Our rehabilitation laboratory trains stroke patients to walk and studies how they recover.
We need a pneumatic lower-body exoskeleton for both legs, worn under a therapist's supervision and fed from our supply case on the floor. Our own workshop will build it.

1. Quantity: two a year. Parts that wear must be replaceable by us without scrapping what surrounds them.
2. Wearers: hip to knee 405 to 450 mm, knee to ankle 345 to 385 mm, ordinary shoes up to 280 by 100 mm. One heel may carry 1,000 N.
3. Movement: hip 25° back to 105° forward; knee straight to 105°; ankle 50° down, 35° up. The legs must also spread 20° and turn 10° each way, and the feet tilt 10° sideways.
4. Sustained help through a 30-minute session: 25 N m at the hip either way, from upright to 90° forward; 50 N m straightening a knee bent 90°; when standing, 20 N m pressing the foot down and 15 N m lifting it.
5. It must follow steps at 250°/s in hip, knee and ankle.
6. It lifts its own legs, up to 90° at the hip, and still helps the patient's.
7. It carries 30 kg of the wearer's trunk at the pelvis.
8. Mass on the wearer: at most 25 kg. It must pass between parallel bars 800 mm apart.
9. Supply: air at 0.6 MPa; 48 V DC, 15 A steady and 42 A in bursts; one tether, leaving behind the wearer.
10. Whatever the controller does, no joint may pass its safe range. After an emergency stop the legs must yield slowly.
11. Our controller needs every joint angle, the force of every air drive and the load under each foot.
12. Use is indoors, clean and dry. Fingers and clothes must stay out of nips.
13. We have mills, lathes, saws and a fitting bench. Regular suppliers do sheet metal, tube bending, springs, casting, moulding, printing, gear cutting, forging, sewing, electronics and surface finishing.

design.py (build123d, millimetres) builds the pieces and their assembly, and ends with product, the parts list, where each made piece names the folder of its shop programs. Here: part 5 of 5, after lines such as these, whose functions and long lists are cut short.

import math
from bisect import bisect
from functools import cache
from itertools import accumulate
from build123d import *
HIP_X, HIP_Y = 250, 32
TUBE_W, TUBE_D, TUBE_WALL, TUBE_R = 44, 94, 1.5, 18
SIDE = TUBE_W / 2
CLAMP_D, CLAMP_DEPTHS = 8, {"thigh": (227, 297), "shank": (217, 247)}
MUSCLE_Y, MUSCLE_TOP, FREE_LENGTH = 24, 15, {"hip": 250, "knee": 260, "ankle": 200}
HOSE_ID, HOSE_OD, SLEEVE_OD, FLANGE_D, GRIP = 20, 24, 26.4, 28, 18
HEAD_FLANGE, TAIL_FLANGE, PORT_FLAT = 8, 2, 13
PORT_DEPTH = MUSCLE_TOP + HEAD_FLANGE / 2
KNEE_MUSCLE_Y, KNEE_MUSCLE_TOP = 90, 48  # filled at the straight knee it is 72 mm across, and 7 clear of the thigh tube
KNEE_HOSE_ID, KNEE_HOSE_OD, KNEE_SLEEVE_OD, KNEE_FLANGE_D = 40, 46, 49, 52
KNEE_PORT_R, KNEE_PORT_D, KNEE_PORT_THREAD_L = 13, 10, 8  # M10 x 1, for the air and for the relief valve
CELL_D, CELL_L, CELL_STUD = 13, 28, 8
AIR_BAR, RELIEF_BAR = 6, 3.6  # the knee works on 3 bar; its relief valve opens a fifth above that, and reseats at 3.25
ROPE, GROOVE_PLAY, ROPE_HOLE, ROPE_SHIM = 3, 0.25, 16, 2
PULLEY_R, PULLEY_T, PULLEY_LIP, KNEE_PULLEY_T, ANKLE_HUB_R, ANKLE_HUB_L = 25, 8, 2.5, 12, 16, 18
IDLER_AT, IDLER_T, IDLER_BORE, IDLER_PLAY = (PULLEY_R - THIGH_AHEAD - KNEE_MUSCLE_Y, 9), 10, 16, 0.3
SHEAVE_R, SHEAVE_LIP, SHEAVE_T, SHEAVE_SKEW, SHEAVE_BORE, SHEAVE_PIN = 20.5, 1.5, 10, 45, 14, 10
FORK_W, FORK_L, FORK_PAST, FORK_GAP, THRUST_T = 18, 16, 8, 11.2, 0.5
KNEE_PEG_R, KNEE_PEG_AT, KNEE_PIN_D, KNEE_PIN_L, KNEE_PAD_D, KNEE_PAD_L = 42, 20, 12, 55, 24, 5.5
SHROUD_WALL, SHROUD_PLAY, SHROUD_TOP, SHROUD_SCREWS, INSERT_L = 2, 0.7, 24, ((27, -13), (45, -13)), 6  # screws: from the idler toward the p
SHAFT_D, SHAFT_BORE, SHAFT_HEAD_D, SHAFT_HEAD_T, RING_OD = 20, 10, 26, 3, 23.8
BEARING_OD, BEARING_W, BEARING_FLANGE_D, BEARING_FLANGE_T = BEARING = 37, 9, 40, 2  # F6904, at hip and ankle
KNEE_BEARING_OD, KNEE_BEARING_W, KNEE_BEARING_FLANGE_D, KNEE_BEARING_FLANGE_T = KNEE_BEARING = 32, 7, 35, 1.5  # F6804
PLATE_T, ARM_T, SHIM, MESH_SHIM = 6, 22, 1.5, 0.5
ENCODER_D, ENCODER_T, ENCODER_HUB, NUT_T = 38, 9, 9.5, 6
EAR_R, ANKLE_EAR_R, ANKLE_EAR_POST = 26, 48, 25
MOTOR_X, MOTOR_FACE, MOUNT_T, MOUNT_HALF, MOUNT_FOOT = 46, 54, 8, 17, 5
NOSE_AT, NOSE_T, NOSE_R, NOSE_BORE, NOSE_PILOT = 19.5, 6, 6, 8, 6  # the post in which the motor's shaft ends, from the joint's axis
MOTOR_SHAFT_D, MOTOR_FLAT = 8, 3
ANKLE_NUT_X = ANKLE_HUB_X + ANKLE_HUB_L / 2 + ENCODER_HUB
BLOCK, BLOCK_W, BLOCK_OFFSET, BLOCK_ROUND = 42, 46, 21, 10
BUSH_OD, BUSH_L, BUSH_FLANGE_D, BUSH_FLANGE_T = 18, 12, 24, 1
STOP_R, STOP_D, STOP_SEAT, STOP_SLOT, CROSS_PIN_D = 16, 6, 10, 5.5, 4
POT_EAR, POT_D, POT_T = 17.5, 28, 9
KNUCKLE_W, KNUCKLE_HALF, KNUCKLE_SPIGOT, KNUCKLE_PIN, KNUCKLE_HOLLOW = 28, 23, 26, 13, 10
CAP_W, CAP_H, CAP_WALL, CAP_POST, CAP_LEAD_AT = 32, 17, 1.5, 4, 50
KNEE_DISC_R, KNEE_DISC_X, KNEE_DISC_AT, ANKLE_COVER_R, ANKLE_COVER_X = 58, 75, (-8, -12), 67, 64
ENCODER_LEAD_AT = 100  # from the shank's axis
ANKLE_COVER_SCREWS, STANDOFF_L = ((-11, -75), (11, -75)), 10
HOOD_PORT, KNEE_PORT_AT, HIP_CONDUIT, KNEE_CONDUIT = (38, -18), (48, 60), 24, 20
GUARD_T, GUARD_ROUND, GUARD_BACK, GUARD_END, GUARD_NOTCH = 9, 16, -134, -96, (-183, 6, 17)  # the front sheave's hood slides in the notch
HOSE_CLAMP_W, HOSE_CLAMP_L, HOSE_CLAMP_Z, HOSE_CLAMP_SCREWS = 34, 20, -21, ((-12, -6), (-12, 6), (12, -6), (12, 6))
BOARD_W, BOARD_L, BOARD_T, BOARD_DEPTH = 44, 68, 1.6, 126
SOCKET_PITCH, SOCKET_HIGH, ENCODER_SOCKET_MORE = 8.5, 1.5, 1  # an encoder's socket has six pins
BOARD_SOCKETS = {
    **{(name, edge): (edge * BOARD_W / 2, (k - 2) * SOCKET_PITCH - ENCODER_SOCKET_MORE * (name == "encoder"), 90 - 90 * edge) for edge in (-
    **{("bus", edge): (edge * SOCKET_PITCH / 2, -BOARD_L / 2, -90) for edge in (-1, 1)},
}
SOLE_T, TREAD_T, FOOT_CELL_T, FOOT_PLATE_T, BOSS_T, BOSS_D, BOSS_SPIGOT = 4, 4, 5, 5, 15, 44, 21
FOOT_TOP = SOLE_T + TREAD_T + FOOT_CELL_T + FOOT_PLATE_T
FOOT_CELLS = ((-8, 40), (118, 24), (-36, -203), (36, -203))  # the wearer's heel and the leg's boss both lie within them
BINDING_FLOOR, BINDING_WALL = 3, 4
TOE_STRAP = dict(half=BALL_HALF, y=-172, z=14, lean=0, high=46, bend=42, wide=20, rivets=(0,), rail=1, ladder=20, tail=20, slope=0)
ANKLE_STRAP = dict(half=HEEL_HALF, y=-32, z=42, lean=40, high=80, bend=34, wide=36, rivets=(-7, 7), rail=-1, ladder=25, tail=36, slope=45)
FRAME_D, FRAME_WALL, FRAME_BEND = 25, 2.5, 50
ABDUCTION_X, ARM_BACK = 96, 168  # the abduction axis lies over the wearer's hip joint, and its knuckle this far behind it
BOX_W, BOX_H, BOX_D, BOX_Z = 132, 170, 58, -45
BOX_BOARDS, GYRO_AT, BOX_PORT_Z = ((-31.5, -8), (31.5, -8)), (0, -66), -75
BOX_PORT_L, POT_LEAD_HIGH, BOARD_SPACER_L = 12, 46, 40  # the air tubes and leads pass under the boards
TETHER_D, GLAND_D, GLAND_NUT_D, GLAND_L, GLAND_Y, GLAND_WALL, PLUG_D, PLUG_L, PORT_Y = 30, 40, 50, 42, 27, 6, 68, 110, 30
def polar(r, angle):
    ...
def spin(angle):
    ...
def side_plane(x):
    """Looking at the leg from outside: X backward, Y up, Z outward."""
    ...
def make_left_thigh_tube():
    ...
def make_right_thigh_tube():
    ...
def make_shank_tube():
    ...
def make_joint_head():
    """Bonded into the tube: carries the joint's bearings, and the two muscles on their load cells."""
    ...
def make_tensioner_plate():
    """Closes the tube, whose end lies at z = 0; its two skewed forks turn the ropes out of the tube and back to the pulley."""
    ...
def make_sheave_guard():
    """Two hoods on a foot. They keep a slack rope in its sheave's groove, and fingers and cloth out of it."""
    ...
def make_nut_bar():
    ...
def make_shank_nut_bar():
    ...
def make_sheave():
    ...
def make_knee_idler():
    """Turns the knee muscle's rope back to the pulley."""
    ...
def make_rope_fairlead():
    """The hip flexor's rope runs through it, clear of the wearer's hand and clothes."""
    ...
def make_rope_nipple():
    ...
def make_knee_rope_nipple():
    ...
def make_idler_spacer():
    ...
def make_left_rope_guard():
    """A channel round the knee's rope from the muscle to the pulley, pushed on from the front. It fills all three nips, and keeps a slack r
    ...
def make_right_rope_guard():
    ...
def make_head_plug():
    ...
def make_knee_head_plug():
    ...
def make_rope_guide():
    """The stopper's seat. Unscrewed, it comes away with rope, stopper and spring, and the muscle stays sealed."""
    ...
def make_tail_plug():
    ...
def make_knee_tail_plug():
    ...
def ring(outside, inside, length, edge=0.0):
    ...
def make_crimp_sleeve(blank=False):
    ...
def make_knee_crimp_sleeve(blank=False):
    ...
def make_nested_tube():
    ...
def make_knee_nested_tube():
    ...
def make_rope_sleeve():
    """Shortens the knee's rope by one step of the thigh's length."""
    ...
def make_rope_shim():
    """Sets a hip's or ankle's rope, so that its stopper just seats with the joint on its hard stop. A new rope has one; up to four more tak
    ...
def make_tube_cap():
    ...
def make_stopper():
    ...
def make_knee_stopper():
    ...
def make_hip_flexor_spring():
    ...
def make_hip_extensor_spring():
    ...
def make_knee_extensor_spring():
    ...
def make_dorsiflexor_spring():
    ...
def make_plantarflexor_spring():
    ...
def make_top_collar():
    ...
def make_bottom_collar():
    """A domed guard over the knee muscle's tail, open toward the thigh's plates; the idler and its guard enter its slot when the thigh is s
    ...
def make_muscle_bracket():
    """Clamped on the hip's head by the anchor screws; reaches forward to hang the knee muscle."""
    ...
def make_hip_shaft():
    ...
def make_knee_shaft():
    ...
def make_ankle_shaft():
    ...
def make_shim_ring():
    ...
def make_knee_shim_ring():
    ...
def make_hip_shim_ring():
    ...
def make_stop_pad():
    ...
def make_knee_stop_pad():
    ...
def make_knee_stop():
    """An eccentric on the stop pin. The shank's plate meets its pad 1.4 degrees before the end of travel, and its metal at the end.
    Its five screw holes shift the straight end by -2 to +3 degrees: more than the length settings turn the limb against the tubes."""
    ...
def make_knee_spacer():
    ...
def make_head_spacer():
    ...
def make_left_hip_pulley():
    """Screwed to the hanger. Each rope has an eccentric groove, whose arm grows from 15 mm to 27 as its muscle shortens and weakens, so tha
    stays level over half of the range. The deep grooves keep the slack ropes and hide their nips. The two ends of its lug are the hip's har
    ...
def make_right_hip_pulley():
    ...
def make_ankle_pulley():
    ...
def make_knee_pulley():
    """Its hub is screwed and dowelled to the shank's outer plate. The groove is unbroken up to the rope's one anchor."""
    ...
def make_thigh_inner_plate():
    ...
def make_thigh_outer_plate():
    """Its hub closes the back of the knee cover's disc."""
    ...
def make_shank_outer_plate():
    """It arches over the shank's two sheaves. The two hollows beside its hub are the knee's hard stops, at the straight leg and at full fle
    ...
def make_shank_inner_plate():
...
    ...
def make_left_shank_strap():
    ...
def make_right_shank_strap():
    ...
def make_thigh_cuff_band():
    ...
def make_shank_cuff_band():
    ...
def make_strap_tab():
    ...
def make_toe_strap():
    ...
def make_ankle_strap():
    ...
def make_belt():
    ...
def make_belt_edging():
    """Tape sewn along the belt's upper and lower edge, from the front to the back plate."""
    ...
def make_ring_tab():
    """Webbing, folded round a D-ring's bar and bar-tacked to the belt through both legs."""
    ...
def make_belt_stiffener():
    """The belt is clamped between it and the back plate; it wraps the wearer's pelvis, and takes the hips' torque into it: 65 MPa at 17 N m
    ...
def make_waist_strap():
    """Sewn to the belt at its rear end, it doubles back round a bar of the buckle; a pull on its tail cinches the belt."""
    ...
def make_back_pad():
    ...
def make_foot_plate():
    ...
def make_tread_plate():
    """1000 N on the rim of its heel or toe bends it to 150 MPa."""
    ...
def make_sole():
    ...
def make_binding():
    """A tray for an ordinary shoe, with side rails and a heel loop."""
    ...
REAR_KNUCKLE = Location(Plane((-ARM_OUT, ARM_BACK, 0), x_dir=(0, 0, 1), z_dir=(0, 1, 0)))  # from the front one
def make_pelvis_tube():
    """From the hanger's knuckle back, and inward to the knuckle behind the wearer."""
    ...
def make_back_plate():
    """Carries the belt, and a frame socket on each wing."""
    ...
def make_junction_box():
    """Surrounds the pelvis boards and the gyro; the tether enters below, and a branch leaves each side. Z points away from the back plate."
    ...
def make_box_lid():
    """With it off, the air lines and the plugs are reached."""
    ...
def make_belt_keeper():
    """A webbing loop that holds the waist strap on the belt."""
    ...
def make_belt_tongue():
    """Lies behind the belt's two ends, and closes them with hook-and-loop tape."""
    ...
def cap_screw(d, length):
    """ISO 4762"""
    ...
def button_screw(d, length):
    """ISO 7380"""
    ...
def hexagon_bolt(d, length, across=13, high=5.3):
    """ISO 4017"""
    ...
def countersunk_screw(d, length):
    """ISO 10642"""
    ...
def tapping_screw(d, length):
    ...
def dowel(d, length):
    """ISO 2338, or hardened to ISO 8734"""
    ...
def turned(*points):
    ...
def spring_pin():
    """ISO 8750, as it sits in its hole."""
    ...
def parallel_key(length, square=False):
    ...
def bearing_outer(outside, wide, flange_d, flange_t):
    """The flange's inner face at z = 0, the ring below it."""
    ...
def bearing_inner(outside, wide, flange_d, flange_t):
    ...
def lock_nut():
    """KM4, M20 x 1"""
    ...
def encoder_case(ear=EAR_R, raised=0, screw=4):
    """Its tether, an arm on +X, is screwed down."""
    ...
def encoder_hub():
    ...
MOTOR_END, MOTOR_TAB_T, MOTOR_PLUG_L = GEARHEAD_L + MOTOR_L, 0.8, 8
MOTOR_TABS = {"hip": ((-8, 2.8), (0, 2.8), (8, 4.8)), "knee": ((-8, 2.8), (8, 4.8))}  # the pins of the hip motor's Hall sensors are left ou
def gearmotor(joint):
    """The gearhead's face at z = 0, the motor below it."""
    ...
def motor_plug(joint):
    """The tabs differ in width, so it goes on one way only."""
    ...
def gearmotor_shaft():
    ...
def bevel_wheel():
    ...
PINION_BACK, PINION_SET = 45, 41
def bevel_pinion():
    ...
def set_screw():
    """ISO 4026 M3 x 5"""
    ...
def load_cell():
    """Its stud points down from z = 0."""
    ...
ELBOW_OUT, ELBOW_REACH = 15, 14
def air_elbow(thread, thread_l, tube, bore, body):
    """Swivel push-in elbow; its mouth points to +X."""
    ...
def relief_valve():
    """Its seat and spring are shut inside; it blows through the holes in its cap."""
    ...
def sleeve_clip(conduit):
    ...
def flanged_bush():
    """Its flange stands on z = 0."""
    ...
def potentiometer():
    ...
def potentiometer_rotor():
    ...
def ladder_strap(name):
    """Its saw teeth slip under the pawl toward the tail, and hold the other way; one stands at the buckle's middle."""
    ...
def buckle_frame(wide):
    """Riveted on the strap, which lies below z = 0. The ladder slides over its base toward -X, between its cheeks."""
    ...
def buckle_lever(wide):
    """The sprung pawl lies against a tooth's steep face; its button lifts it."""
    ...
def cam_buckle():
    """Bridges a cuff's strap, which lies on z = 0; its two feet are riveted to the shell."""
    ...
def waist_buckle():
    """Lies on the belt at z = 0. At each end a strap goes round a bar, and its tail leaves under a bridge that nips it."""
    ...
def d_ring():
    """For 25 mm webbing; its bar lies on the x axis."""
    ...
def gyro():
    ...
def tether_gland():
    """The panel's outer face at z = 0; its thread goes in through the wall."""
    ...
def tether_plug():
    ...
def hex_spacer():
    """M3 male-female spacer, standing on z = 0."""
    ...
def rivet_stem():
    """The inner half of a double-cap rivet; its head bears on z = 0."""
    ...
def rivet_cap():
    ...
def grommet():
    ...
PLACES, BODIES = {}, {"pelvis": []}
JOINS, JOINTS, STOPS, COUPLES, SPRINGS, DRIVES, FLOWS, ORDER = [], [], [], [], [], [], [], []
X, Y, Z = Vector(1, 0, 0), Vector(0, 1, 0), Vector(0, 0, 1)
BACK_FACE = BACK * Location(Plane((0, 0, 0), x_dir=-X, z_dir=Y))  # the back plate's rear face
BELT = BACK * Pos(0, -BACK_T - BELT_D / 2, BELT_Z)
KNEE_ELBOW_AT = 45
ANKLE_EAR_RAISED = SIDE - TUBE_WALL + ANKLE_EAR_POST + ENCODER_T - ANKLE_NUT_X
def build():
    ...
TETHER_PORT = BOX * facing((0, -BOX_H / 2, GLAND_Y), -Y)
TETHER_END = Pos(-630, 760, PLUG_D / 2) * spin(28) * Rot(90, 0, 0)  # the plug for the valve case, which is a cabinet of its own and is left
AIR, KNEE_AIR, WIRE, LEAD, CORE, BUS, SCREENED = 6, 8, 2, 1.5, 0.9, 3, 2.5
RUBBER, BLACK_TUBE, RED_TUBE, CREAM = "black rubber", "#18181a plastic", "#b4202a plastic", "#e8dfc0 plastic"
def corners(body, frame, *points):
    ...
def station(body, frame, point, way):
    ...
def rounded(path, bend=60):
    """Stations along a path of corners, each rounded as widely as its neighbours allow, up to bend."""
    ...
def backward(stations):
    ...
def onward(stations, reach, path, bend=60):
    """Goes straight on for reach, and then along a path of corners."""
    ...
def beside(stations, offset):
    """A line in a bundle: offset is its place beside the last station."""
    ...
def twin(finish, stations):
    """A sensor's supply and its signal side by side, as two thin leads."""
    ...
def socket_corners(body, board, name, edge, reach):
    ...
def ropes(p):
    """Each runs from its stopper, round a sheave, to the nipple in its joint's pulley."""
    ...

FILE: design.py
def leg_lines(s, p):
    """Every line of one leg, as (diameter, finish, stations)."""
    box, thigh, fork, horn, shank, foot = ((lambda *points, body=body, frame=frame: corners(body, frame, *points)) for body, frame in (
        ("pelvis", BACK_FACE), ("thigh", p.thigh), ("knee fork", p.knee), ("knee horn", p.horn), ("shank", p.shank_link), ("foot", p.foot)))
    pelvis_board, shank_board = BACK_FACE * Pos(*BOX_BOARDS[0], BOARD_SPACER_L), p.shank_link * side_plane(STANDOFF_TOP) * Pos(0, -BOARD_DEPTH)
    wall, inlet, mouth = -BOX_W / 2, BOX_Z - BOX_H / 2 + 14, ELBOW_REACH - 9
    port_x = PORT_FLAT + ELBOW_OUT

    # The sleeve from the junction box to the hip cover holds five air tubes, the motor wires and the sensor leads, six round one. Its bight is what full flexion takes up.
    hip_sleeve = [station("pelvis", BACK_FACE, (wall + 4, BOX_PORT_Z, PORT_Y), (-1, 0, 0)), station("pelvis", BACK_FACE, (wall - BOX_PORT_L, BOX_PORT_Z, PORT_Y), (-1, 0, 0)),
                  station("pelvis", BACK_FACE, (-179, -86, 101), (-0.4, -0.4, 0.8)), station("hanger", p.hanger, (-22, 281, -6), (0.3, -0.2, -0.9)), station("thigh", p.thigh, (13, 199, -35), (0.25, -0.95, -0.2)),
                  station("thigh", p.thigh * HOOD_MOUTH, (0, 0, -2), (0, 0, -1)), station("thigh", p.thigh * HOOD_MOUTH, (0, 0, -14), (0, 0, -1))]
    feed = rounded(box((-9, inlet, GLAND_Y), (-9, BOX_PORT_Z, PORT_Y), (wall + 4, BOX_PORT_Z, PORT_Y)))[:-1]
    across = lambda frame, x, z: (frame * Pos(x, 0, z)).position - frame.position
    in_sleeve = lambda stations, slot, r=0, at=0: beside(stations, across(p.thigh, *polar((AIR + KNEE_AIR) / 2 * (slot is not None), 60 * (slot or 0))) + across(p.thigh, *polar(r, at)))
    from_tether = lambda *place: in_sleeve(feed + hip_sleeve, *place)

    def from_board(name, edge, d, *place):
        socket = socket_corners("pelvis", pelvis_board, name, edge, 3 * d + 0.5)
        x, y, _ = (BACK_FACE.inverse() * Pos(socket[1][1])).position
        drop = {"bus": [], "encoder": box((x, y - 26, 24)) * (edge > 0) + box((x, y, 24))}.get(name, box((x, -21, BOARD_SPACER_L - 3.5)))
        return backward(onward(backward(in_sleeve(hip_sleeve, 0, *place)), 3 * d + 3, drop + socket[::-1], 12))

    # The loop over the knee holds the shank's two air tubes and its bus cable; it is long enough to go round the knee at full flexion.
    port, socket = p.knee * KNEE_MOUTH, p.horn * side_plane(0) * GUARD_MOUTH
    knee_sleeve = [station("knee fork", port, (0, 0, -14), (0, 0, 1)), station("knee fork", port, (0, 0, -1), (0, 0, 1)), station("knee fork", p.knee, (55, -166, 50), (-0.05, -1, 0)),
                   station("knee horn", p.horn, (46, -196, 138), (-0.3, -0.4, -0.85)),
                   station("knee horn", socket, (0, 0, -1), (0, 0, -1)), station("knee horn", socket, (0, 0, -15), (0, 0, -1))]

    def over_knee(stations, reach, path, x):
        loop = beside(knee_sleeve, across(p.horn, x, 0))
        body, at, way = loop[0]
        corner = (p.knee.inverse() * Pos(at - way * 13)).position
        return onward(stations, reach, [*path, *fork((corner.X, -4, 205), (corner.X, -23, 164)), (body, at - way * 13), (body, at)]) + loop[1:]

    yield from ((ROPE, finish, rope) for finish, rope in ropes(p))
    yield HIP_CONDUIT, RUBBER, hip_sleeve
    yield KNEE_CONDUIT, RUBBER, knee_sleeve
    yield AIR, BLACK_TUBE, onward(from_tether(3), 4, thigh((port_x, 42, -PORT_DEPTH), (port_x, MUSCLE_Y + mouth, -PORT_DEPTH)))
    yield AIR, BLACK_TUBE, onward(from_tether(2), 15, thigh((37, 24, 30), (37, -36, 30), (port_x + 2, -67, 14), (port_x, -60, -PORT_DEPTH), (port_x, -MUSCLE_Y - mouth, -PORT_DEPTH)))
    elbow = p.thigh * Pos(KNEE_PORT_R, -KNEE_MUSCLE_Y, ELBOW_OUT - KNEE_MUSCLE_TOP) * spin(KNEE_ELBOW_AT)
    yield KNEE_AIR, BLACK_TUBE, onward(from_tether(1), 17, thigh((46, 24, 30), (46, -28, 30), (44, -50, -26)) + corners("thigh", elbow, (34, 0, 0), (mouth, 0, 0)))
    clamped = lambda x: horn((x, CLAMPED_TUBES, HOSE_CLAMP_Z + 17), (x, CLAMPED_TUBES, HOSE_CLAMP_Z - 28))
    for slot, x, y, below in ((4, -4.5, -MUSCLE_Y, [(-26.5, 25, -115), (-33, -MUSCLE_Y, -75)]), (5, 1.5, MUSCLE_Y, [(-26.5, 33, -100)])):
        tube = over_knee(from_tether(slot), 21, thigh((39 + x, 39, -80), (42 + x, 38, -165)), x)
        yield AIR, RED_TUBE, onward(tube, 22, clamped(x) + horn((x - 15, -171 - x / 2, GUARD_END + 4), (-26.5, -150 - x, -140 - 2 * x)) + shank(*below, (-port_x, y, -48), (-port_x, y, -PORT_DEPTH - mouth)))

    terminal = MOTOR_FACE + MOTOR_END + MOTOR_PLUG_L
    down = lambda k: thigh((35 + k, 33, -60), (35 + k, 33, -terminal - 20))
    to_hip_motor = lambda k, tab, *place: onward(from_tether(None, *place), 25, down(k) + thigh((MOTOR_X, tab, -terminal - 20), (MOTOR_X, tab, -terminal)), 8)
    yield LEAD, RUBBER, to_hip_motor(2, 4)
    for k, (tab, _) in zip((-1, 0, 1), MOTOR_TABS["hip"]):
        yield WIRE, RUBBER, to_hip_motor(k, tab, (WIRE + LEAD) / 2, 90 + k * 72)
    for k, (tab, _) in zip((-1, 1), MOTOR_TABS["knee"]):
        yield WIRE, RUBBER, onward(from_tether(None, (WIRE + LEAD) / 2, 270 + k * 36), 25, down(k) + fork((MOTOR_X, 10 + tab, terminal + 36), (MOTOR_X, tab, terminal + 14), (MOTOR_X, tab, terminal)), 20)

    ring = BUS / 2 + SCREENED / 2
    yield LEAD, RUBBER, onward(from_board("cell 1", -1, LEAD, ring, 60), 14, thigh((33, 34, 9), (33, MUSCLE_Y, 9), (CELL_D / 2, MUSCLE_Y, 9)), 8)
    yield LEAD, RUBBER, onward(from_board("cell 2", -1, LEAD, ring, 0), 24, thigh((49, 12, 21), (49, -14, 21), (42, -MUSCLE_Y, 9), (CELL_D / 2, -MUSCLE_Y, 9)), 14)
    yield LEAD, RUBBER, onward(from_board("cell 3", -1, LEAD, ring, 300), 24, thigh((42, 14, 23), (42, -30, 23), (16, -64, -24), (0, -70, -34), (0, CELL_D / 2 - KNEE_MUSCLE_Y, -34)), 14)
    yield SCREENED, RUBBER, onward(from_board("encoder", -1, SCREENED, ring, 180), 9, thigh((34, 36, 2), (34, ENCODER_D / 2, 1.5)), 12)
    yield SCREENED, RUBBER, onward(from_board("encoder", 1, SCREENED, ring, 240), 28, thigh((45, 33, -70), (45, 33, -170)) + fork((37, 0, 205), (33, -26, 150), (33, -26, 18), (33, -16.5, 9.5)), 20)
    bus = over_knee(from_board("bus", -1, BUS), 22, thigh((47, 38, -80), (48, 37, -165)), 6)
    yield BUS, RUBBER, onward(bus, 22, clamped(6) + horn((10, -173, GUARD_END - 8), (38, -172, -122)) + socket_corners("shank", shank_board, "bus", 1, 32)[::-1], 30)
    yield BUS, RUBBER, onward(in_sleeve(feed + hip_sleeve, 0)[:1], 12, socket_corners("pelvis", pelvis_board, "bus", 1, 12)[::-1], 20)

    # The hip's two potentiometers
    over_tube, pot_z = FRAME_D / 2 + 2.5, (BLOCK + POT_T) / 2
    to_front = (corners("hip block", p.hip_block, (-45, ARM_BACK, over_tube), (-3, ARM_BACK - 18, over_tube), (0, KNUCKLE_HALF + 50, over_tube), (16, KNUCKLE_HALF + 10, pot_z))
                + corners("hip block", p.hip_block * spin(CAP_LEAD_AT), (POT_D / 2 + 11, 0, pot_z), (POT_D / 2, 0, pot_z)))
    to_rear = corners("hip block", p.hip_block * REAR_KNUCKLE, (POT_D / 2 + 16, 0, pot_z), (POT_D / 2, 0, pot_z))
    for edge, way in zip((-1, 1), (to_front, to_rear)):
        socket = socket_corners("pelvis", pelvis_board, "pot", edge, 6)
        (x, y), over = BOX_BOARDS[0], BOX_D - 5
        over_board = box((x + BOARD_W / 2 + 6, y + SOCKET_PITCH, over), (x - BOARD_W / 2 + 4, y + SOCKET_PITCH, over)) if edge > 0 else []
        rise = over_board + box((wall - 4, edge, POT_LEAD_HIGH), (wall - 24, edge + 4, POT_LEAD_HIGH))
        yield from twin(RUBBER, rounded(socket + rise + way, 40))

    # The shank board's leads leave its housing at both sides, duck under the ropes, and go round the tube to its inner face.
    def round_tube(name, edge):
        socket, along = socket_corners("shank", shank_board, name, edge, 4), BOARD_SOCKETS[name, edge][1]
        z = along / 4 - 84
        return socket + shank((SIDE + 1.5, edge * 32, along - BOARD_DEPTH), (SIDE + 1.5, edge * 38, z - 12), (12, edge * (TUBE_D / 2 + 1.5), z), (-12, edge * (TUBE_D / 2 + 1.5), z + 8), (-SIDE - 1.5, edge * 38, z + 12))

    for edge in (-1, 1):
        yield LEAD, RUBBER, rounded(round_tube("cell 3", edge) + shank((-SIDE - 1.5, edge * 35, -40), (-SIDE - 1.5, edge * 35, 0), (-SIDE - 1.5, edge * MUSCLE_Y, 9), (-CELL_D / 2, edge * MUSCLE_Y, 9)), 5)
    # The loop to the foot has the slack for the ankle's whole range.
    foot_loop = [station("shank", p.shank_link, (-SIDE - 6, 42, -30), (0, 0.3, 1)), station("ankle bracket", p.bracket, (4, -118, -35), (0.2, -0.25, -1)),
                 station("foot", p.foot, (100, -62, SOLE_T + TREAD_T + 6), (-1, 0.25, -0.3))]
    between = SOLE_T + TREAD_T + FOOT_CELL_T / 2
    turns = (((42, -44), (33, 0), (17, 22)), ((74, -50), (84, -32), (124, -22), (124, 0)), ((43, -60), (46, -166), (18, -187), (-20, -185)), ((46, -66), (50, -150), (42, -178)))
    ways = [[(*at, between) for at in way] for way in turns]
    for k, (name, edge) in enumerate((name, edge) for name in ("cell 1", "cell 2", "pot") for edge in (-1, 1)):
        loop = beside(foot_loop, Vector(polar(LEAD, 60 * k)))
        crossing = shank((-SIDE - 1.5, 0, -64 + k)) if edge < 0 else []
        lead = backward(onward(backward(loop[:1] if name == "pot" else loop), 14, (round_tube(name, edge) + crossing)[::-1], 8))
        if name == "pot":
            pot = p.ankle_block * block_pivots(-1)[edge > 0] * Pos(0, 0, BUSH_FLANGE_T + BLOCK + POT_T / 2)
            yield from twin(CREAM, lead + [loop[1], station("ankle block", pot, (POT_D / 2, 0, 0), (-1, 0, 0))])
        else:
            x, y = FOOT_CELLS[k]
            yield LEAD, CREAM, onward(lead, 10, foot(*ways[k], (x, y - math.copysign(10, y), between)), 15)

    # The ankle encoder's spare length hangs in front of the left shank, and stands behind the right one.
    edge = s.sign
    inward = p.shank_link * side_plane(ANKLE_NUT_X - 7) * spin(edge * ENCODER_LEAD_AT - 90)
    loop = shank((42, 104, -75), (46, 104, 12)) if edge > 0 else shank((38, -85, -215), (40, -128, -120), (46, -104, 14))
    yield SCREENED, RUBBER, rounded(socket_corners("shank", shank_board, "encoder", edge, 6) + shank((42, edge * 56, BOARD_SOCKETS["encoder", edge][1] - BOARD_DEPTH)) + loop + corners("shank", inward, (ANKLE_COVER_R + 10, 0, 0), (ENCODER_D / 2, 0, 0)))


def harness(sides, poses):
    lines = [(s, *line) for s, p in zip(sides, poses) for line in leg_lines(s, p)]
    gyro_lead = rounded(corners("pelvis", BACK_FACE, (0, BOX_Z - BOX_H / 2 + 14, 14), (0, -102, 14), (0, -90, 6), (0, GYRO_AT[1] - 11, 6)))
    sag = corners("pelvis", Location(), (-150, 290, 265), (-385, 440, TETHER_D / 2 + 7))
    tether = rounded(corners("pelvis", TETHER_PORT, (0, 0, -14), (0, 0, 300)) + sag + corners("pelvis", TETHER_END, (0, 0, 250), (0, 0, PLUG_L)), 300)
    lines += [(sides[0], BUS, RUBBER, gyro_lead), (sides[0], TETHER_D, RUBBER, tether)]
    return [{"d": d, "finish": finish, "through": [[s(body), [round(v, 2) for v in s.mirrored(at)], [round(v, 4) for v in s.mirrored(way)]] for body, at, way in stations]} for s, d, finish, stations in lines]


# ---- What each piece is made of, and what is bought

AL_6061, AL_7075, NYLON = "aluminium 6061-T6", "aluminium 7075-T6", "PA12"
BLACK, SILVER, NAVY, CLOTH = "#1c1c1e anodised", "aluminium", "#1a2440 paint", "#1b1b1d fabric"
MADE = {name: (material, finish) for material, finish, names in (
    (AL_6061, BLACK, "Left thigh tube, Right thigh tube, Shank tube, Joint head, Cross block A, Cross block B, Hip knuckle, Pelvis tube"),
    (AL_7075, BLACK, "Thigh inner plate, Thigh outer plate, Shank inner plate, Shank outer plate, Hip carrier, Muscle bracket, Left hip hanger, Ankle bracket"),
    (AL_7075, BLACK, "Left hip pulley, Right hip pulley, Knee pulley, Foot plate, Tread plate, Foot boss, Left frame socket, Right frame socket, Back plate, Tensioner plate"),
    (AL_7075, "#b01a24 anodised", "Ankle pulley"),
    (AL_7075, SILVER, "Sheave, Knee idler, Nut bar, Shank nut bar, Head plug, Knee head plug, Tail plug, Knee tail plug, Shim ring, Hip shim ring, Knee shim ring, Knee spacer, Head spacer"),
    (AL_6061, SILVER, "Motor mount, Nested tube, Tube cap, Thigh cuff post, Shank cuff post"),
    ("aluminium 6061-T4", SILVER, "Crimp sleeve, Knee crimp sleeve"),
    ("alloy steel 42CrMo4", "blackened steel", "Hip shaft, Knee shaft, Ankle shaft, Pivot pin"),
    (AL_7075, SILVER, "Belt stiffener"),
    ("stainless steel 304", "stainless steel", "Stopper, Knee stopper, Rope guide"),
    ("spring steel", "steel", "Hip flexor spring, Hip extensor spring, Knee extensor spring, Dorsiflexor spring, Plantarflexor spring"),
    (NYLON, NAVY, "Left hip cover, Right hip cover, Left knee cover, Right knee cover, Ankle cover"),
    (NYLON, "#34345e paint", "Left thigh cuff, Right thigh cuff, Left shank cuff, Right shank cuff"),
    (NYLON, "#a8141e paint", "Board housing"),
    (NYLON, "#e6dcbe plastic", "Top collar"),
    (NYLON, "white plastic", "Bottom collar"),
    (NYLON, "#1c1c1e plastic", "Left knee guard, Right knee guard, Horn bar, Hose clamp, Binding, Junction box, Box lid, Pinion guard, Sheave guard, Idler spacer"),
    ("TPU", "#d8b040 plastic", "Stop pad, Knee stop pad"),
    ("rubber", "black rubber", "Sole"),
    ("foam", CLOTH, "Left thigh pad, Right thigh pad, Left shank pad, Right shank pad"),
    ("fabric", "#141a34 fabric", "Thigh cuff band, Shank cuff band"),
    ("foam", CLOTH, "Back pad"),
    ("fabric", CLOTH, "Belt, Belt tongue, Left thigh strap, Right thigh strap, Left shank strap, Right shank strap, Toe strap, Ankle strap"),
    ("fabric", "#2a2a2e fabric", "Waist strap, Belt keeper"),
    ("FR4", "green", "Sensor board"),
    (AL_6061, SILVER, "Knee nested tube, Rope fairlead"),
    (AL_7075, SILVER, "Rope sleeve"),
    (AL_7075, BLACK, "Knee stop, Right hip hanger"),
    (NYLON, "#1c1c1e plastic", "Left rope guard, Right rope guard, Knuckle cap"),
    ("fabric", CLOTH, "Strap tab, Belt edging, Ring tab"),
    ("alloy steel 42CrMo4", "blackened steel", "Rope nipple, Knee rope nipple"),
    ("stainless steel 304", "stainless steel", "Rope shim"),
) for name in names.split(", ")}


def thread(male, d, pitch, start, end):
    return {"male": male, "d": d, "pitch": pitch, "from": list(start), "to": list(end)}


BALL_BEARING, KNEE_BALL_BEARING = "flanged ball bearing F6904-2RS, 20 x 37 x 9", "flanged ball bearing F6804-2RS, 20 x 32 x 7"
ENCODER = "through-bore absolute optical encoder, 20 mm bore, 14 bit, SSI on RS-422, 5 V"
GEARMOTOR = "DC servo motor 48 V 60 W, 30 mm, with 32 mm planetary gearhead 14:1, 6 N m peak, 8 mm D shaft with 6 mm pilot"
HIP_GEARMOTOR = "brushless servo motor 48 V 200 W, 30 mm, with Hall sensors and 32 mm planetary gearhead 66:1, 12 N m peak, 8 mm D shaft with 6 mm pilot"

GEARHEAD_THREADS = [thread(False, 3, 0.5, (x, y, 0), (x, y, -5)) for x, y in GEARHEAD_SCREWS]
POTENTIOMETER = "flange potentiometer 10 kohm with 6 mm D socket"
CELL_THREADS = [thread(True, 6, 1, (0, 0, 0), (0, 0, -CELL_STUD)), thread(False, 6, 1, (0, 0, CELL_L), (0, 0, CELL_L - 10))]
KNEE_PORT_THREAD = [thread(True, KNEE_PORT_D, 1, (0, 0, 0), (0, 0, -6))]
BOUGHT = {
    "Muscle hose": dict(bought="fibre-reinforced air muscle hose 20 x 2, 0.6 MPa", material="rubber CR", finish="#2c2b28 rubber", grams=50),
    "Ankle muscle hose": dict(bought="fibre-reinforced air muscle hose 20 x 2, 0.6 MPa, 236 long", material="rubber CR", finish="#2c2b28 rubber", grams=41),
    "Knee muscle hose": dict(bought="fibre-reinforced air muscle hose 40 x 3, 0.6 MPa", material="rubber CR", finish="#2c2b28 rubber", grams=150),
    "Load cell": dict(bought="in-line load cell 2 kN, M6, 350 ohm bridge", finish="stainless steel", grams=22, threads=CELL_THREADS),
    "Knee load cell": dict(bought="in-line load cell 5 kN, M6, 350 ohm bridge", finish="stainless steel", grams=24, threads=CELL_THREADS),
    "Foot force cell": dict(bought="load washer 5 kN, 20 x 5, 350 ohm bridge", finish="stainless steel", grams=10),
    "Air elbow": dict(bought="push-in swivel elbow M5, 6 mm tube", finish="nickel", grams=7, threads=[thread(True, 5, 0.8, (0, 0, 0), (0, 0, -4))]),
    "Knee air elbow": dict(bought="push-in swivel elbow M10 x 1, 8 mm tube", finish="nickel", grams=14, threads=KNEE_PORT_THREAD),
    "Relief valve": dict(bought=f"air relief valve M10 x 1, set and sealed at {RELIEF_BAR / 10:g} MPa", finish="brass", grams=16, threads=KNEE_PORT_THREAD),
    "Bearing outer ring": dict(bought=BALL_BEARING, finish="steel", grams=28),
    "Bearing inner ring": dict(bought=BALL_BEARING, finish="steel", grams=12),
    "Knee bearing outer ring": dict(bought=KNEE_BALL_BEARING, finish="steel", grams=14),
    "Knee bearing inner ring": dict(bought=KNEE_BALL_BEARING, finish="steel", grams=6),
    "Needle bearing": dict(bought="full-complement drawn cup needle bearing HN1010, 10 x 14 x 10", finish="steel", grams=5),  # 10 kN static
    "Idler bearing": dict(bought="full-complement drawn cup needle bearing HN1210, 12 x 16 x 10", finish="steel", grams=5),  # 12 kN static
    "Nose bush": dict(bought="bronze plain bush 6 x 8 x 6", finish="bronze", grams=1),
    "Mesh shim": dict(bought="shim ring DIN 988 20 x 28, chosen from 0.1 to 1", finish="steel", grams=1),
    "Motor plug": dict(bought="keyed two-pole plug with locking receptacles, 2.8 and 4.8 mm", finish="black plastic", grams=3),
    "Hip sleeve clip": dict(bought="nylon ratchet clip 30 mm", finish="black plastic", grams=1),
    "Knee sleeve clip": dict(bought="nylon ratchet clip 26 mm", finish="black plastic", grams=1),
    "Cuff buckle": dict(bought="riveted cam clip for 50 mm webbing, 900 N", finish="black plastic", grams=12),
    "Flanged bush": dict(bought="flanged polymer plain bush 16 x 18 x 12", finish="#55565a plastic", grams=1.3),
    "Lock nut": dict(bought="lock nut KM4, M20 x 1", finish="blackened steel", grams=19, threads=[thread(False, SHAFT_D, 1, (0, 0, 0), (0, 0, NUT_T))]),
    "Encoder": dict(bought=ENCODER, finish="black plastic", grams=18),
    "Ankle encoder": dict(bought=ENCODER, finish="black plastic", grams=20),
    "Encoder hub": dict(bought=ENCODER, finish="aluminium", grams=6),
    "Hip gearmotor": dict(bought=HIP_GEARMOTOR, finish="blackened steel", grams=485, threads=GEARHEAD_THREADS),
    "Hip gearmotor shaft": dict(bought=HIP_GEARMOTOR, finish="steel", grams=10),
    "Hip motor plug": dict(bought="keyed eight-pole plug with locking receptacles, three of 15 A and five for signals", finish="black plastic", grams=4),
    "Gearmotor": dict(bought=GEARMOTOR, finish="blackened steel", grams=410, threads=GEARHEAD_THREADS),
    "Gearmotor shaft": dict(bought=GEARMOTOR, finish="steel", grams=10),
    "Bevel wheel": dict(bought="hardened bevel gear, module 1, 72 teeth, keyed 20 mm bore", finish="steel", material="case-hardening steel 16MnCr5", grams=165),
    "Bevel pinion": dict(bought="hardened bevel gear, module 1, 18 teeth, 8 mm D bore", finish="steel", material="case-hardening steel 16MnCr5", grams=22, threads=[thread(False, 3, 0.5, (0, 8, PINION_SET), (0, MOTOR_FLAT, PINION_SET))]),
    "Potentiometer": dict(bought=POTENTIOMETER, finish="black plastic", grams=6),
    "Potentiometer rotor": dict(bought=POTENTIOMETER, finish="white plastic", grams=1),
    "Gyro": dict(bought="six-axis gyro and accelerometer module, CAN, 5 V", finish="#b8541e paint", grams=18),
    "Toe ladder": dict(bought="toothed ladder strap 20 mm, 3 mm pitch", material="TPU", finish="black plastic", grams=10),
    "Ankle ladder": dict(bought="toothed ladder strap 25 mm, 3 mm pitch", material="TPU", finish="black plastic", grams=11),
    "Toe buckle": dict(bought="riveted ratchet clip for 20 mm ladder strap, 600 N", finish="black plastic", grams=10),
    "Toe buckle lever": dict(bought="riveted ratchet clip for 20 mm ladder strap, 600 N", finish="#d0283c plastic", grams=4),
    "Ankle buckle": dict(bought="riveted ratchet clip for 25 mm ladder strap, 900 N", finish="black plastic", grams=14),
    "Ankle buckle lever": dict(bought="riveted ratchet clip for 25 mm ladder strap, 900 N", finish="#d0283c plastic", grams=4),
    "Waist buckle": dict(bought="side-release clip for 50 mm webbing", finish="black plastic", grams=30),
    "D-ring": dict(bought="welded steel D-ring 25 mm, nickel-plated", material="mild steel S235", finish="nickel", grams=7),
    "Tether gland": dict(bought="cable gland M40 x 1.5 for a 30 mm hose", finish="black plastic", grams=55, threads=[thread(True, GLAND_D, 1.5, (0, 0, 0), (0, 0, -14))]),
    "Tether plug": dict(bought="hybrid power plug 68 mm, 48 V 15 A, 10 air lines and 26 contacts", finish="black plastic", grams=220),
    "Socket nut": dict(bought="gland lock nut M40 x 1.5", finish="black plastic", grams=6, threads=[thread(False, GLAND_D, 1.5, (0, 0, 0), (0, 0, 6))]),
    "Board spacer": dict(bought=f"aluminium hexagon spacer M3 x {BOARD_SPACER_L}, male-female", finish="aluminium", grams=2.8, threads=[thread(True, 3, 0.5, (0, 0, 0), (0, 0, -5)), thread(False, 3, 0.5, (0, 0, BOARD_SPACER_L), (0, 0, BOARD_SPACER_L - 6))]),
    "Spring pin": dict(bought=f"coiled spring pin ISO 8750 {CROSS_PIN_D}x{ARM_T}", finish="blackened steel"),
    "Insert": dict(bought=f"INSERT M3x{INSERT_L}"),
    "Thrust washer": dict(bought="polymer thrust washer 10 x 18 x 0.5", finish="#55565a plastic", grams=0.1),
    "Square key": dict(bought=f"parallel key DIN 6885-1 form B 6x6x{ANKLE_HUB_L}", finish="steel"),
    "Clamp screw": dict(bought="ISO4017 M8x20", finish="zinc steel"),
    "Rivet stem": dict(bought="double-cap rivet 9 mm, stem", finish="nickel", grams=0.5),
    "Rivet cap": dict(bought="double-cap rivet 9 mm, cap", finish="nickel", grams=0.5),
    "Grommet": dict(bought="split rubber grommet for an 8 mm hole", material="rubber", finish="black rubber", grams=0.4),
    "Standoff": dict(bought=f"STANDOFF M3x{STANDOFF_L}"),
    "Long standoff": dict(bought=f"STANDOFF M3x{ANKLE_EAR_POST}"),
    "Washer M5": dict(bought="ISO7089 M5"),
    "Washer M8": dict(bought="ISO7089 M8"),
}
# Every screw and lock nut in metal goes in with medium thread-locker
STANDARDS = {"Cap screw": "ISO4762", "Button screw": "ISO7380", "Countersunk screw": "ISO10642", "Set screw": "ISO4026", "Tapping screw": "TAPPING", "Dowel": "ISO2338",
             "Hard dowel": "hardened dowel pin ISO 8734", "Key": "parallel key DIN 6885-1 form A"}


def described(name):
    if name in MADE:
        return {"folder": name.lower().replace(" ", "_"), "material": MADE[name][0], "finish": MADE[name][1], **({"set": True} if "crimp" in name.lower() else {})}
    kind, _, size = name.rpartition(" ")
    return BOUGHT.get(name) or {"bought": f"{STANDARDS[kind]} {size}", "finish": "stainless steel"}


def copies(name, shape):
    return [place * shape for place in PLACES[name]]


if __name__ == "__main__":
    sides, poses = build()
    assembly = Compound(children=[
        *copies("Left thigh tube", make_left_thigh_tube()),  # Left thigh tube
        *copies("Right thigh tube", make_right_thigh_tube()),  # Right thigh tube
        *copies("Shank tube", make_shank_tube()),  # Shank tube
        *copies("Joint head", make_joint_head()),  # Joint head
        *copies("Cross block A", make_cross_block_a()),  # Cross block A
        *copies("Cross block B", make_cross_block_b()),  # Cross block B
        *copies("Hip knuckle", make_hip_knuckle()),  # Hip knuckle
        *copies("Knuckle cap", make_knuckle_cap()),  # Knuckle cap
        *copies("Tread plate", make_tread_plate()),  # Tread plate
        *copies("Pelvis tube", make_pelvis_tube()),  # Pelvis tube
        *copies("Thigh inner plate", make_thigh_inner_plate()),  # Thigh inner plate
        *copies("Thigh outer plate", make_thigh_outer_plate()),  # Thigh outer plate
        *copies("Shank inner plate", make_shank_inner_plate()),  # Shank inner plate
        *copies("Shank outer plate", make_shank_outer_plate()),  # Shank outer plate
        *copies("Hip carrier", make_hip_carrier()),  # Hip carrier
        *copies("Muscle bracket", make_muscle_bracket()),  # Muscle bracket
        *copies("Left hip hanger", make_left_hip_hanger()),  # Left hip hanger
        *copies("Right hip hanger", make_right_hip_hanger()),  # Right hip hanger
        *copies("Ankle bracket", make_ankle_bracket()),  # Ankle bracket
        *copies("Left hip pulley", make_left_hip_pulley()),  # Left hip pulley
        *copies("Right hip pulley", make_right_hip_pulley()),  # Right hip pulley
        *copies("Knee pulley", make_knee_pulley()),  # Knee pulley
        *copies("Foot plate", make_foot_plate()),  # Foot plate
        *copies("Foot boss", make_foot_boss()),  # Foot boss
        *copies("Left frame socket", make_left_frame_socket()),  # Left frame socket
        *copies("Right frame socket", make_right_frame_socket()),  # Right frame socket
        *copies("Back plate", make_back_plate()),  # Back plate
        *copies("Tensioner plate", make_tensioner_plate()),  # Tensioner plate
        *copies("Ankle pulley", make_ankle_pulley()),  # Ankle pulley
        *copies("Sheave", make_sheave()),  # Sheave
        *copies("Knee idler", make_knee_idler()),  # Knee idler
        *copies("Nut bar", make_nut_bar()),  # Nut bar
        *copies("Shank nut bar", make_shank_nut_bar()),  # Shank nut bar
        *copies("Head plug", make_head_plug()),  # Head plug
        *copies("Knee head plug", make_knee_head_plug()),  # Knee head plug
        *copies("Tail plug", make_tail_plug()),  # Tail plug
        *copies("Knee tail plug", make_knee_tail_plug()),  # Knee tail plug
        *copies("Shim ring", make_shim_ring()),  # Shim ring
        *copies("Hip shim ring", make_hip_shim_ring()),  # Hip shim ring
        *copies("Knee shim ring", make_knee_shim_ring()),  # Knee shim ring
        *copies("Knee spacer", make_knee_spacer()),  # Knee spacer
        *copies("Head spacer", make_head_spacer()),  # Head spacer
        *copies("Motor mount", make_motor_mount()),  # Motor mount
        *copies("Nested tube", make_nested_tube()),  # Nested tube
        *copies("Tube cap", make_tube_cap()),  # Tube cap
        *copies("Thigh cuff post", make_thigh_cuff_post()),  # Thigh cuff post
        *copies("Shank cuff post", make_shank_cuff_post()),  # Shank cuff post
        *copies("Crimp sleeve", make_crimp_sleeve()),  # Crimp sleeve
        *copies("Knee crimp sleeve", make_knee_crimp_sleeve()),  # Knee crimp sleeve
        *copies("Hip shaft", make_hip_shaft()),  # Hip shaft
        *copies("Knee shaft", make_knee_shaft()),  # Knee shaft
        *copies("Ankle shaft", make_ankle_shaft()),  # Ankle shaft
        *copies("Pivot pin", make_pivot_pin()),  # Pivot pin
        *copies("Stopper", make_stopper()),  # Stopper
        *copies("Knee stopper", make_knee_stopper()),  # Knee stopper
        *copies("Rope guide", make_rope_guide()),  # Rope guide
        *copies("Hip flexor spring", make_hip_flexor_spring()),  # Hip flexor spring
        *copies("Hip extensor spring", make_hip_extensor_spring()),  # Hip extensor spring
        *copies("Knee extensor spring", make_knee_extensor_spring()),  # Knee extensor spring
        *copies("Dorsiflexor spring", make_dorsiflexor_spring()),  # Dorsiflexor spring
        *copies("Plantarflexor spring", make_plantarflexor_spring()),  # Plantarflexor spring
        *copies("Left hip cover", make_left_hip_cover()),  # Left hip cover
        *copies("Right hip cover", make_right_hip_cover()),  # Right hip cover
        *copies("Left knee cover", make_left_knee_cover()),  # Left knee cover
        *copies("Right knee cover", make_right_knee_cover()),  # Right knee cover
        *copies("Ankle cover", make_ankle_cover()),  # Ankle cover
        *copies("Left thigh cuff", make_left_thigh_cuff()),  # Left thigh cuff
        *copies("Right thigh cuff", make_right_thigh_cuff()),  # Right thigh cuff
        *copies("Left shank cuff", make_left_shank_cuff()),  # Left shank cuff
        *copies("Right shank cuff", make_right_shank_cuff()),  # Right shank cuff
        *copies("Board housing", make_board_housing()),  # Board housing
        *copies("Top collar", make_top_collar()),  # Top collar
        *copies("Bottom collar", make_bottom_collar()),  # Bottom collar
        *copies("Left knee guard", make_left_knee_guard()),  # Left knee guard
        *copies("Right knee guard", make_right_knee_guard()),  # Right knee guard
        *copies("Horn bar", make_horn_bar()),  # Horn bar
        *copies("Hose clamp", make_hose_clamp()),  # Hose clamp
        *copies("Binding", make_binding()),  # Binding
        *copies("Junction box", make_junction_box()),  # Junction box
        *copies("Box lid", make_box_lid()),  # Box lid
        *copies("Pinion guard", make_pinion_guard()),  # Pinion guard
        *copies("Sheave guard", make_sheave_guard()),  # Sheave guard
        *copies("Idler spacer", make_idler_spacer()),  # Idler spacer
        *copies("Stop pad", make_stop_pad()),  # Stop pad
        *copies("Knee stop pad", make_knee_stop_pad()),  # Knee stop pad
        *copies("Sole", make_sole()),  # Sole
        *copies("Left thigh pad", make_left_thigh_pad()),  # Left thigh pad
        *copies("Right thigh pad", make_right_thigh_pad()),  # Right thigh pad
        *copies("Left shank pad", make_left_shank_pad()),  # Left shank pad
        *copies("Right shank pad", make_right_shank_pad()),  # Right shank pad
        *copies("Back pad", make_back_pad()),  # Back pad
        *copies("Belt", make_belt()),  # Belt
        *copies("Belt stiffener", make_belt_stiffener()),  # Belt stiffener
        *copies("Belt tongue", make_belt_tongue()),  # Belt tongue
        *copies("Left thigh strap", make_left_thigh_strap()),  # Left thigh strap
        *copies("Right thigh strap", make_right_thigh_strap()),  # Right thigh strap
        *copies("Left shank strap", make_left_shank_strap()),  # Left shank strap
        *copies("Right shank strap", make_right_shank_strap()),  # Right shank strap
        *copies("Thigh cuff band", make_thigh_cuff_band()),  # Thigh cuff band
        *copies("Shank cuff band", make_shank_cuff_band()),  # Shank cuff band
        *copies("Toe strap", make_toe_strap()),  # Toe strap
        *copies("Ankle strap", make_ankle_strap()),  # Ankle strap
        *copies("Waist strap", make_waist_strap()),  # Waist strap
        *copies("Belt keeper", make_belt_keeper()),  # Belt keeper
        *copies("Belt edging", make_belt_edging()),  # Belt edging
        *copies("Strap tab", make_strap_tab()),  # Strap tab
        *copies("Ring tab", make_ring_tab()),  # Ring tab
        *copies("Rope fairlead", make_rope_fairlead()),  # Rope fairlead
        *copies("Rope shim", make_rope_shim()),  # Rope shim
        *copies("Rope nipple", make_rope_nipple()),  # Rope nipple
        *copies("Knee rope nipple", make_knee_rope_nipple()),  # Knee rope nipple
        *copies("Knee nested tube", make_knee_nested_tube()),  # Knee nested tube
        *copies("Rope sleeve", make_rope_sleeve()),  # Rope sleeve
        *copies("Knee stop", make_knee_stop()),  # Knee stop
        *copies("Left rope guard", make_left_rope_guard()),  # Left rope guard
        *copies("Right rope guard", make_right_rope_guard()),  # Right rope guard
        *copies("Sensor board", make_sensor_board()),  # Sensor board
        *copies("Muscle hose", ring(HOSE_OD, HOSE_ID, FREE_LENGTH["hip"] + 2 * GRIP)),  # Muscle hose
        *copies("Ankle muscle hose", ring(HOSE_OD, HOSE_ID, FREE_LENGTH["ankle"] + 2 * GRIP)),  # Ankle muscle hose
        *copies("Knee muscle hose", ring(KNEE_HOSE_OD, KNEE_HOSE_ID, FREE_LENGTH["knee"] + 2 * GRIP)),  # Knee muscle hose
        *copies("Load cell", load_cell()),  # Load cell
        *copies("Knee load cell", load_cell()),  # Knee load cell
        *copies("Foot force cell", ring(20, 4.2, FOOT_CELL_T)),  # Foot force cell
        *copies("Air elbow", air_elbow(5, 4, AIR, 2.6, 9.6)),  # Air elbow
        *copies("Knee air elbow", air_elbow(KNEE_PORT_D, 6, KNEE_AIR, 5.5, 12.4)),  # Knee air elbow
        *copies("Relief valve", relief_valve()),  # Relief valve
        *copies("Bearing outer ring", bearing_outer(*BEARING)),  # Bearing outer ring
        *copies("Bearing inner ring", bearing_inner(*BEARING)),  # Bearing inner ring
        *copies("Knee bearing outer ring", bearing_outer(*KNEE_BEARING)),  # Knee bearing outer ring
        *copies("Knee bearing inner ring", bearing_inner(*KNEE_BEARING)),  # Knee bearing inner ring
        *copies("Needle bearing", ring(SHEAVE_BORE, SHEAVE_PIN + 0.04, SHEAVE_T)),  # Needle bearing
        *copies("Idler bearing", ring(IDLER_BORE, KNEE_PIN_D + 0.04, IDLER_T)),  # Idler bearing
        *copies("Nose bush", ring(NOSE_BORE, NOSE_PILOT + 0.03, NOSE_T)),  # Nose bush
        *copies("Flanged bush", flanged_bush()),  # Flanged bush
        *copies("Lock nut", lock_nut()),  # Lock nut
        *copies("Encoder", encoder_case()),  # Encoder
        *copies("Ankle encoder", encoder_case(ANKLE_EAR_R, ANKLE_EAR_RAISED, 3)),  # Ankle encoder
        *copies("Encoder hub", encoder_hub()),  # Encoder hub
        *copies("Hip gearmotor", gearmotor("hip")),  # Hip gearmotor
        *copies("Hip gearmotor shaft", gearmotor_shaft()),  # Hip gearmotor shaft
        *copies("Hip motor plug", motor_plug("hip")),  # Hip motor plug
        *copies("Gearmotor", gearmotor("knee")),  # Gearmotor
        *copies("Gearmotor shaft", gearmotor_shaft()),  # Gearmotor shaft
        *copies("Motor plug", motor_plug("knee")),  # Motor plug
        *copies("Mesh shim", ring(28, SHAFT_D + 0.1, MESH_SHIM)),  # Mesh shim
        *copies("Bevel wheel", bevel_wheel()),  # Bevel wheel
        *copies("Bevel pinion", bevel_pinion()),  # Bevel pinion
        *copies("Potentiometer", potentiometer()),  # Potentiometer
        *copies("Potentiometer rotor", potentiometer_rotor()),  # Potentiometer rotor
        *copies("Gyro", gyro()),  # Gyro
        *copies("Toe buckle", buckle_frame(TOE_STRAP["ladder"])),  # Toe buckle
        *copies("Toe buckle lever", buckle_lever(TOE_STRAP["ladder"])),  # Toe buckle lever
        *copies("Ankle buckle", buckle_frame(ANKLE_STRAP["ladder"])),  # Ankle buckle
        *copies("Ankle buckle lever", buckle_lever(ANKLE_STRAP["ladder"])),  # Ankle buckle lever
        *copies("Toe ladder", ladder_strap("Toe")),  # Toe ladder
        *copies("Ankle ladder", ladder_strap("Ankle")),  # Ankle ladder
        *copies("Waist buckle", waist_buckle()),  # Waist buckle
        *copies("Cuff buckle", cam_buckle()),  # Cuff buckle
        *copies("Hip sleeve clip", sleeve_clip(HIP_CONDUIT)),  # Hip sleeve clip
        *copies("Knee sleeve clip", sleeve_clip(KNEE_CONDUIT)),  # Knee sleeve clip
        *copies("D-ring", d_ring()),  # D-ring
        *copies("Tether gland", tether_gland()),  # Tether gland
        *copies("Tether plug", tether_plug()),  # Tether plug
        *copies("Socket nut", ring(GLAND_NUT_D, GLAND_D, 6)),  # Socket nut
        *copies("Board spacer", hex_spacer()),  # Board spacer
        *copies("Thrust washer", ring(18, SHEAVE_PIN + 0.2, THRUST_T)),  # Thrust washer
        *copies("Square key", parallel_key(ANKLE_HUB_L, square=True)),  # Square key
        *copies("Clamp screw", hexagon_bolt(CLAMP_D, 20)),  # Clamp screw
        *copies("Rivet stem", rivet_stem()),  # Rivet stem
        *copies("Rivet cap", rivet_cap()),  # Rivet cap
        *copies("Grommet", grommet()),  # Grommet
        *copies("Standoff", ring(4.2, 3, STANDOFF_L)),  # Standoff
        *copies("Long standoff", ring(4.2, 3, ANKLE_EAR_POST)),  # Long standoff
        *copies("Washer M5", ring(10, 5.3, 1)),  # Washer M5
        *copies("Washer M8", ring(16, 8.4, 1.6)),  # Washer M8
        *copies("Insert", turned((1.5, -INSERT_L), (2, -INSERT_L), (2, 0), (1.5, 0))),  # Insert
        *copies("Button screw M3x10", button_screw(3, 10)),  # Button screw M3x10
        *copies("Button screw M3x12", button_screw(3, 12)),  # Button screw M3x12
        *copies("Button screw M3x8", button_screw(3, 8)),  # Button screw M3x8
        *copies("Button screw M4x14", button_screw(4, 14)),  # Button screw M4x14
        *copies("Button screw M4x6", button_screw(4, 6)),  # Button screw M4x6
        *copies("Button screw M5x12", button_screw(5, 12)),  # Button screw M5x12
        *copies("Button screw M5x14", button_screw(5, 14)),  # Button screw M5x14
        *copies("Button screw M5x20", button_screw(5, 20)),  # Button screw M5x20
        *copies("Button screw M5x25", button_screw(5, 25)),  # Button screw M5x25
        *copies("Button screw M5x30", button_screw(5, 30)),  # Button screw M5x30
        *copies("Button screw M6x35", button_screw(6, 35)),  # Button screw M6x35
        *copies("Cap screw M3x10", cap_screw(3, 10)),  # Cap screw M3x10
        *copies("Cap screw M3x12", cap_screw(3, 12)),  # Cap screw M3x12
        *copies("Cap screw M3x6", cap_screw(3, 6)),  # Cap screw M3x6
        *copies("Cap screw M3x8", cap_screw(3, 8)),  # Cap screw M3x8
        *copies("Cap screw M4x10", cap_screw(4, 10)),  # Cap screw M4x10
        *copies("Cap screw M4x12", cap_screw(4, 12)),  # Cap screw M4x12
        *copies("Cap screw M4x25", cap_screw(4, 25)),  # Cap screw M4x25
        *copies("Cap screw M5x12", cap_screw(5, 12)),  # Cap screw M5x12
        *copies("Cap screw M6x16", cap_screw(6, 16)),  # Cap screw M6x16
        *copies("Countersunk screw M4x8", countersunk_screw(4, 8)),  # Countersunk screw M4x8
        *copies("Spring pin", spring_pin()),  # Spring pin
        *copies("Dowel 5x24", dowel(5, 24)),  # Dowel 5x24
        *copies("Hard dowel 10x18", dowel(10, 18)),  # Hard dowel 10x18
        *copies("Hard dowel 12x55", dowel(12, 55)),  # Hard dowel 12x55
        *copies("Hard dowel 6x16", dowel(6, 16)),  # Hard dowel 6x16
        *copies("Hard dowel 8x16", dowel(8, 16)),  # Hard dowel 8x16
        *copies("Hard dowel 8x20", dowel(8, 20)),  # Hard dowel 8x20
        *copies("Key 6x6x18", parallel_key(18)),  # Key 6x6x18
        *copies("Key 6x6x22", parallel_key(22)),  # Key 6x6x22
        *copies("Set screw M3x5", set_screw()),  # Set screw M3x5
        *copies("Tapping screw 2.9x13", tapping_screw(2.9, 13)),  # Tapping screw 2.9x13
        *copies("Tapping screw 2.9x16", tapping_screw(2.9, 16)),  # Tapping screw 2.9x16
        *copies("Tapping screw 3.5x13", tapping_screw(3.5, 13)),  # Tapping screw 3.5x13
    ])

    stride = lambda s, hip, knee, ankle: {s("hip"): hip, s("knee"): knee, s("ankle"): ankle}
    product = {
        "name": "Pneumatic lower-body exoskeleton",
        "yearly": 2,
        "pieces": {name: described(name) for name in PLACES},
        "bodies": BODIES, "joins": JOINS, "joints": JOINTS, "stops": STOPS, "couples": COUPLES, "springs": SPRINGS, "drives": DRIVES,
        # Rails. All come through the tether from the valve case, which holds the supply, ten proportional valves, four motor drivers and the controller.
        #   48 V, 15 A, 42 A in bursts: the case's supply, through the safety relay, to four 15 A drivers. A hip motor draws 4.7 A and a knee motor 1.4;
        #     their drivers limit them to 9.2 and 9 A, for the gearheads.
        #   5 V, limited to 1 A: an isolated converter in the case, with the CAN pair, to four sensor boards (0.2 A each) and the gyro.
        #     The CAN line runs from shank to shank, and ends in 120 ohms on each shank's board, whose jumper is closed; tether and gyro are its stubs.
        #   3.3 V, 0.6 A: each sensor board's regulator, for its bridges, potentiometers and two RS-422 transceivers.
        #   Air, 0.6 MPa: one valve and one 6 mm tube for each muscle. The knee muscles have 8 mm tubes, a regulator at 0.3 MPa, and a relief valve each at 0.36.
        # Each leg has:
        #   hip motor: a three-phase driver; three 2 mm wires (1 mm2) and a 1.5 mm five-core lead for its Hall sensors, from the tether through the hip sleeve to a keyed plug.
        #   knee motor: a driver; two such wires, the same way.
        #   hip and knee encoders: the pelvis board's two six-pin "encoder" sockets; 2.5 mm screened cables of three twisted pairs (supply, RS-422 clock, RS-422 data;
        #     the screen on the ground pin), through the hip sleeve.
        #   load cells of the hip's two muscles and the knee's: its left "cell 1" to "cell 3"; 1.5 mm four-core leads, through the hip sleeve.
        #   hip potentiometers: its two "pot" sockets; twin leads along the pelvis tube.
        #   shank board: the pelvis board's second "bus" socket; a 3 mm four-core cable, through the hip sleeve and the knee loop.
        #   ankle encoder: a shank board's "encoder" socket; the same screened cable.
        #   load cells of the ankle's two muscles: its "cell 3" sockets; 1.5 mm four-core leads round the tube.
        #   four foot cells, two ankle potentiometers: its "cell 1", "cell 2" and "pot" sockets; the loop to the foot.
        # The gyro hangs on the CAN bus in the junction box. There are no brakes and no fans.
        # The stop button is wired to the case's two-channel safety relay: it opens the 48 V rail and shuts the air. The muscles must then vent slowly, through throttles still to be sized by test.
        "cables": harness(sides, poses),
        "order": ORDER,
        "balances": True,  # it is worn, and the wearer balances it
        "tools": [{"on": "Back plate-1", "at": [0, HIP_Y, BELT.position.Z], "payload_kg": 30}],  # the wearer's trunk, which the belt holds over his hips
        "show": [{"move": move, "seconds": 0.9} for s in sides for move in (stride(s, -35, 62, 15), stride(s, -28, 45, -10), stride(s, 0, 0, 0))],
        "spec": {"grams": 20000, "volts": 48, "flows": FLOWS, "loads": [
            {"on": "Binding-1", "newtons": 1000, "way": [0, 0, -1], "at": sides[0].point(poses[0].foot, 0, 15, FOOT_TOP + BINDING_FLOOR)},  # the wearer on one heel
            {"on": "Sheave-1", "newtons": 3000, "way": sides[0].way(poses[0].thigh)},  # both runs of a hip muscle's rope
            {"on": "Knee tail plug-1", "newtons": 3600, "way": sides[0].way(poses[0].thigh, -Z)},  # the knee's muscle as its relief valve opens
            {"in": "Knee muscle hose-1", "bar": 6}]},
    }
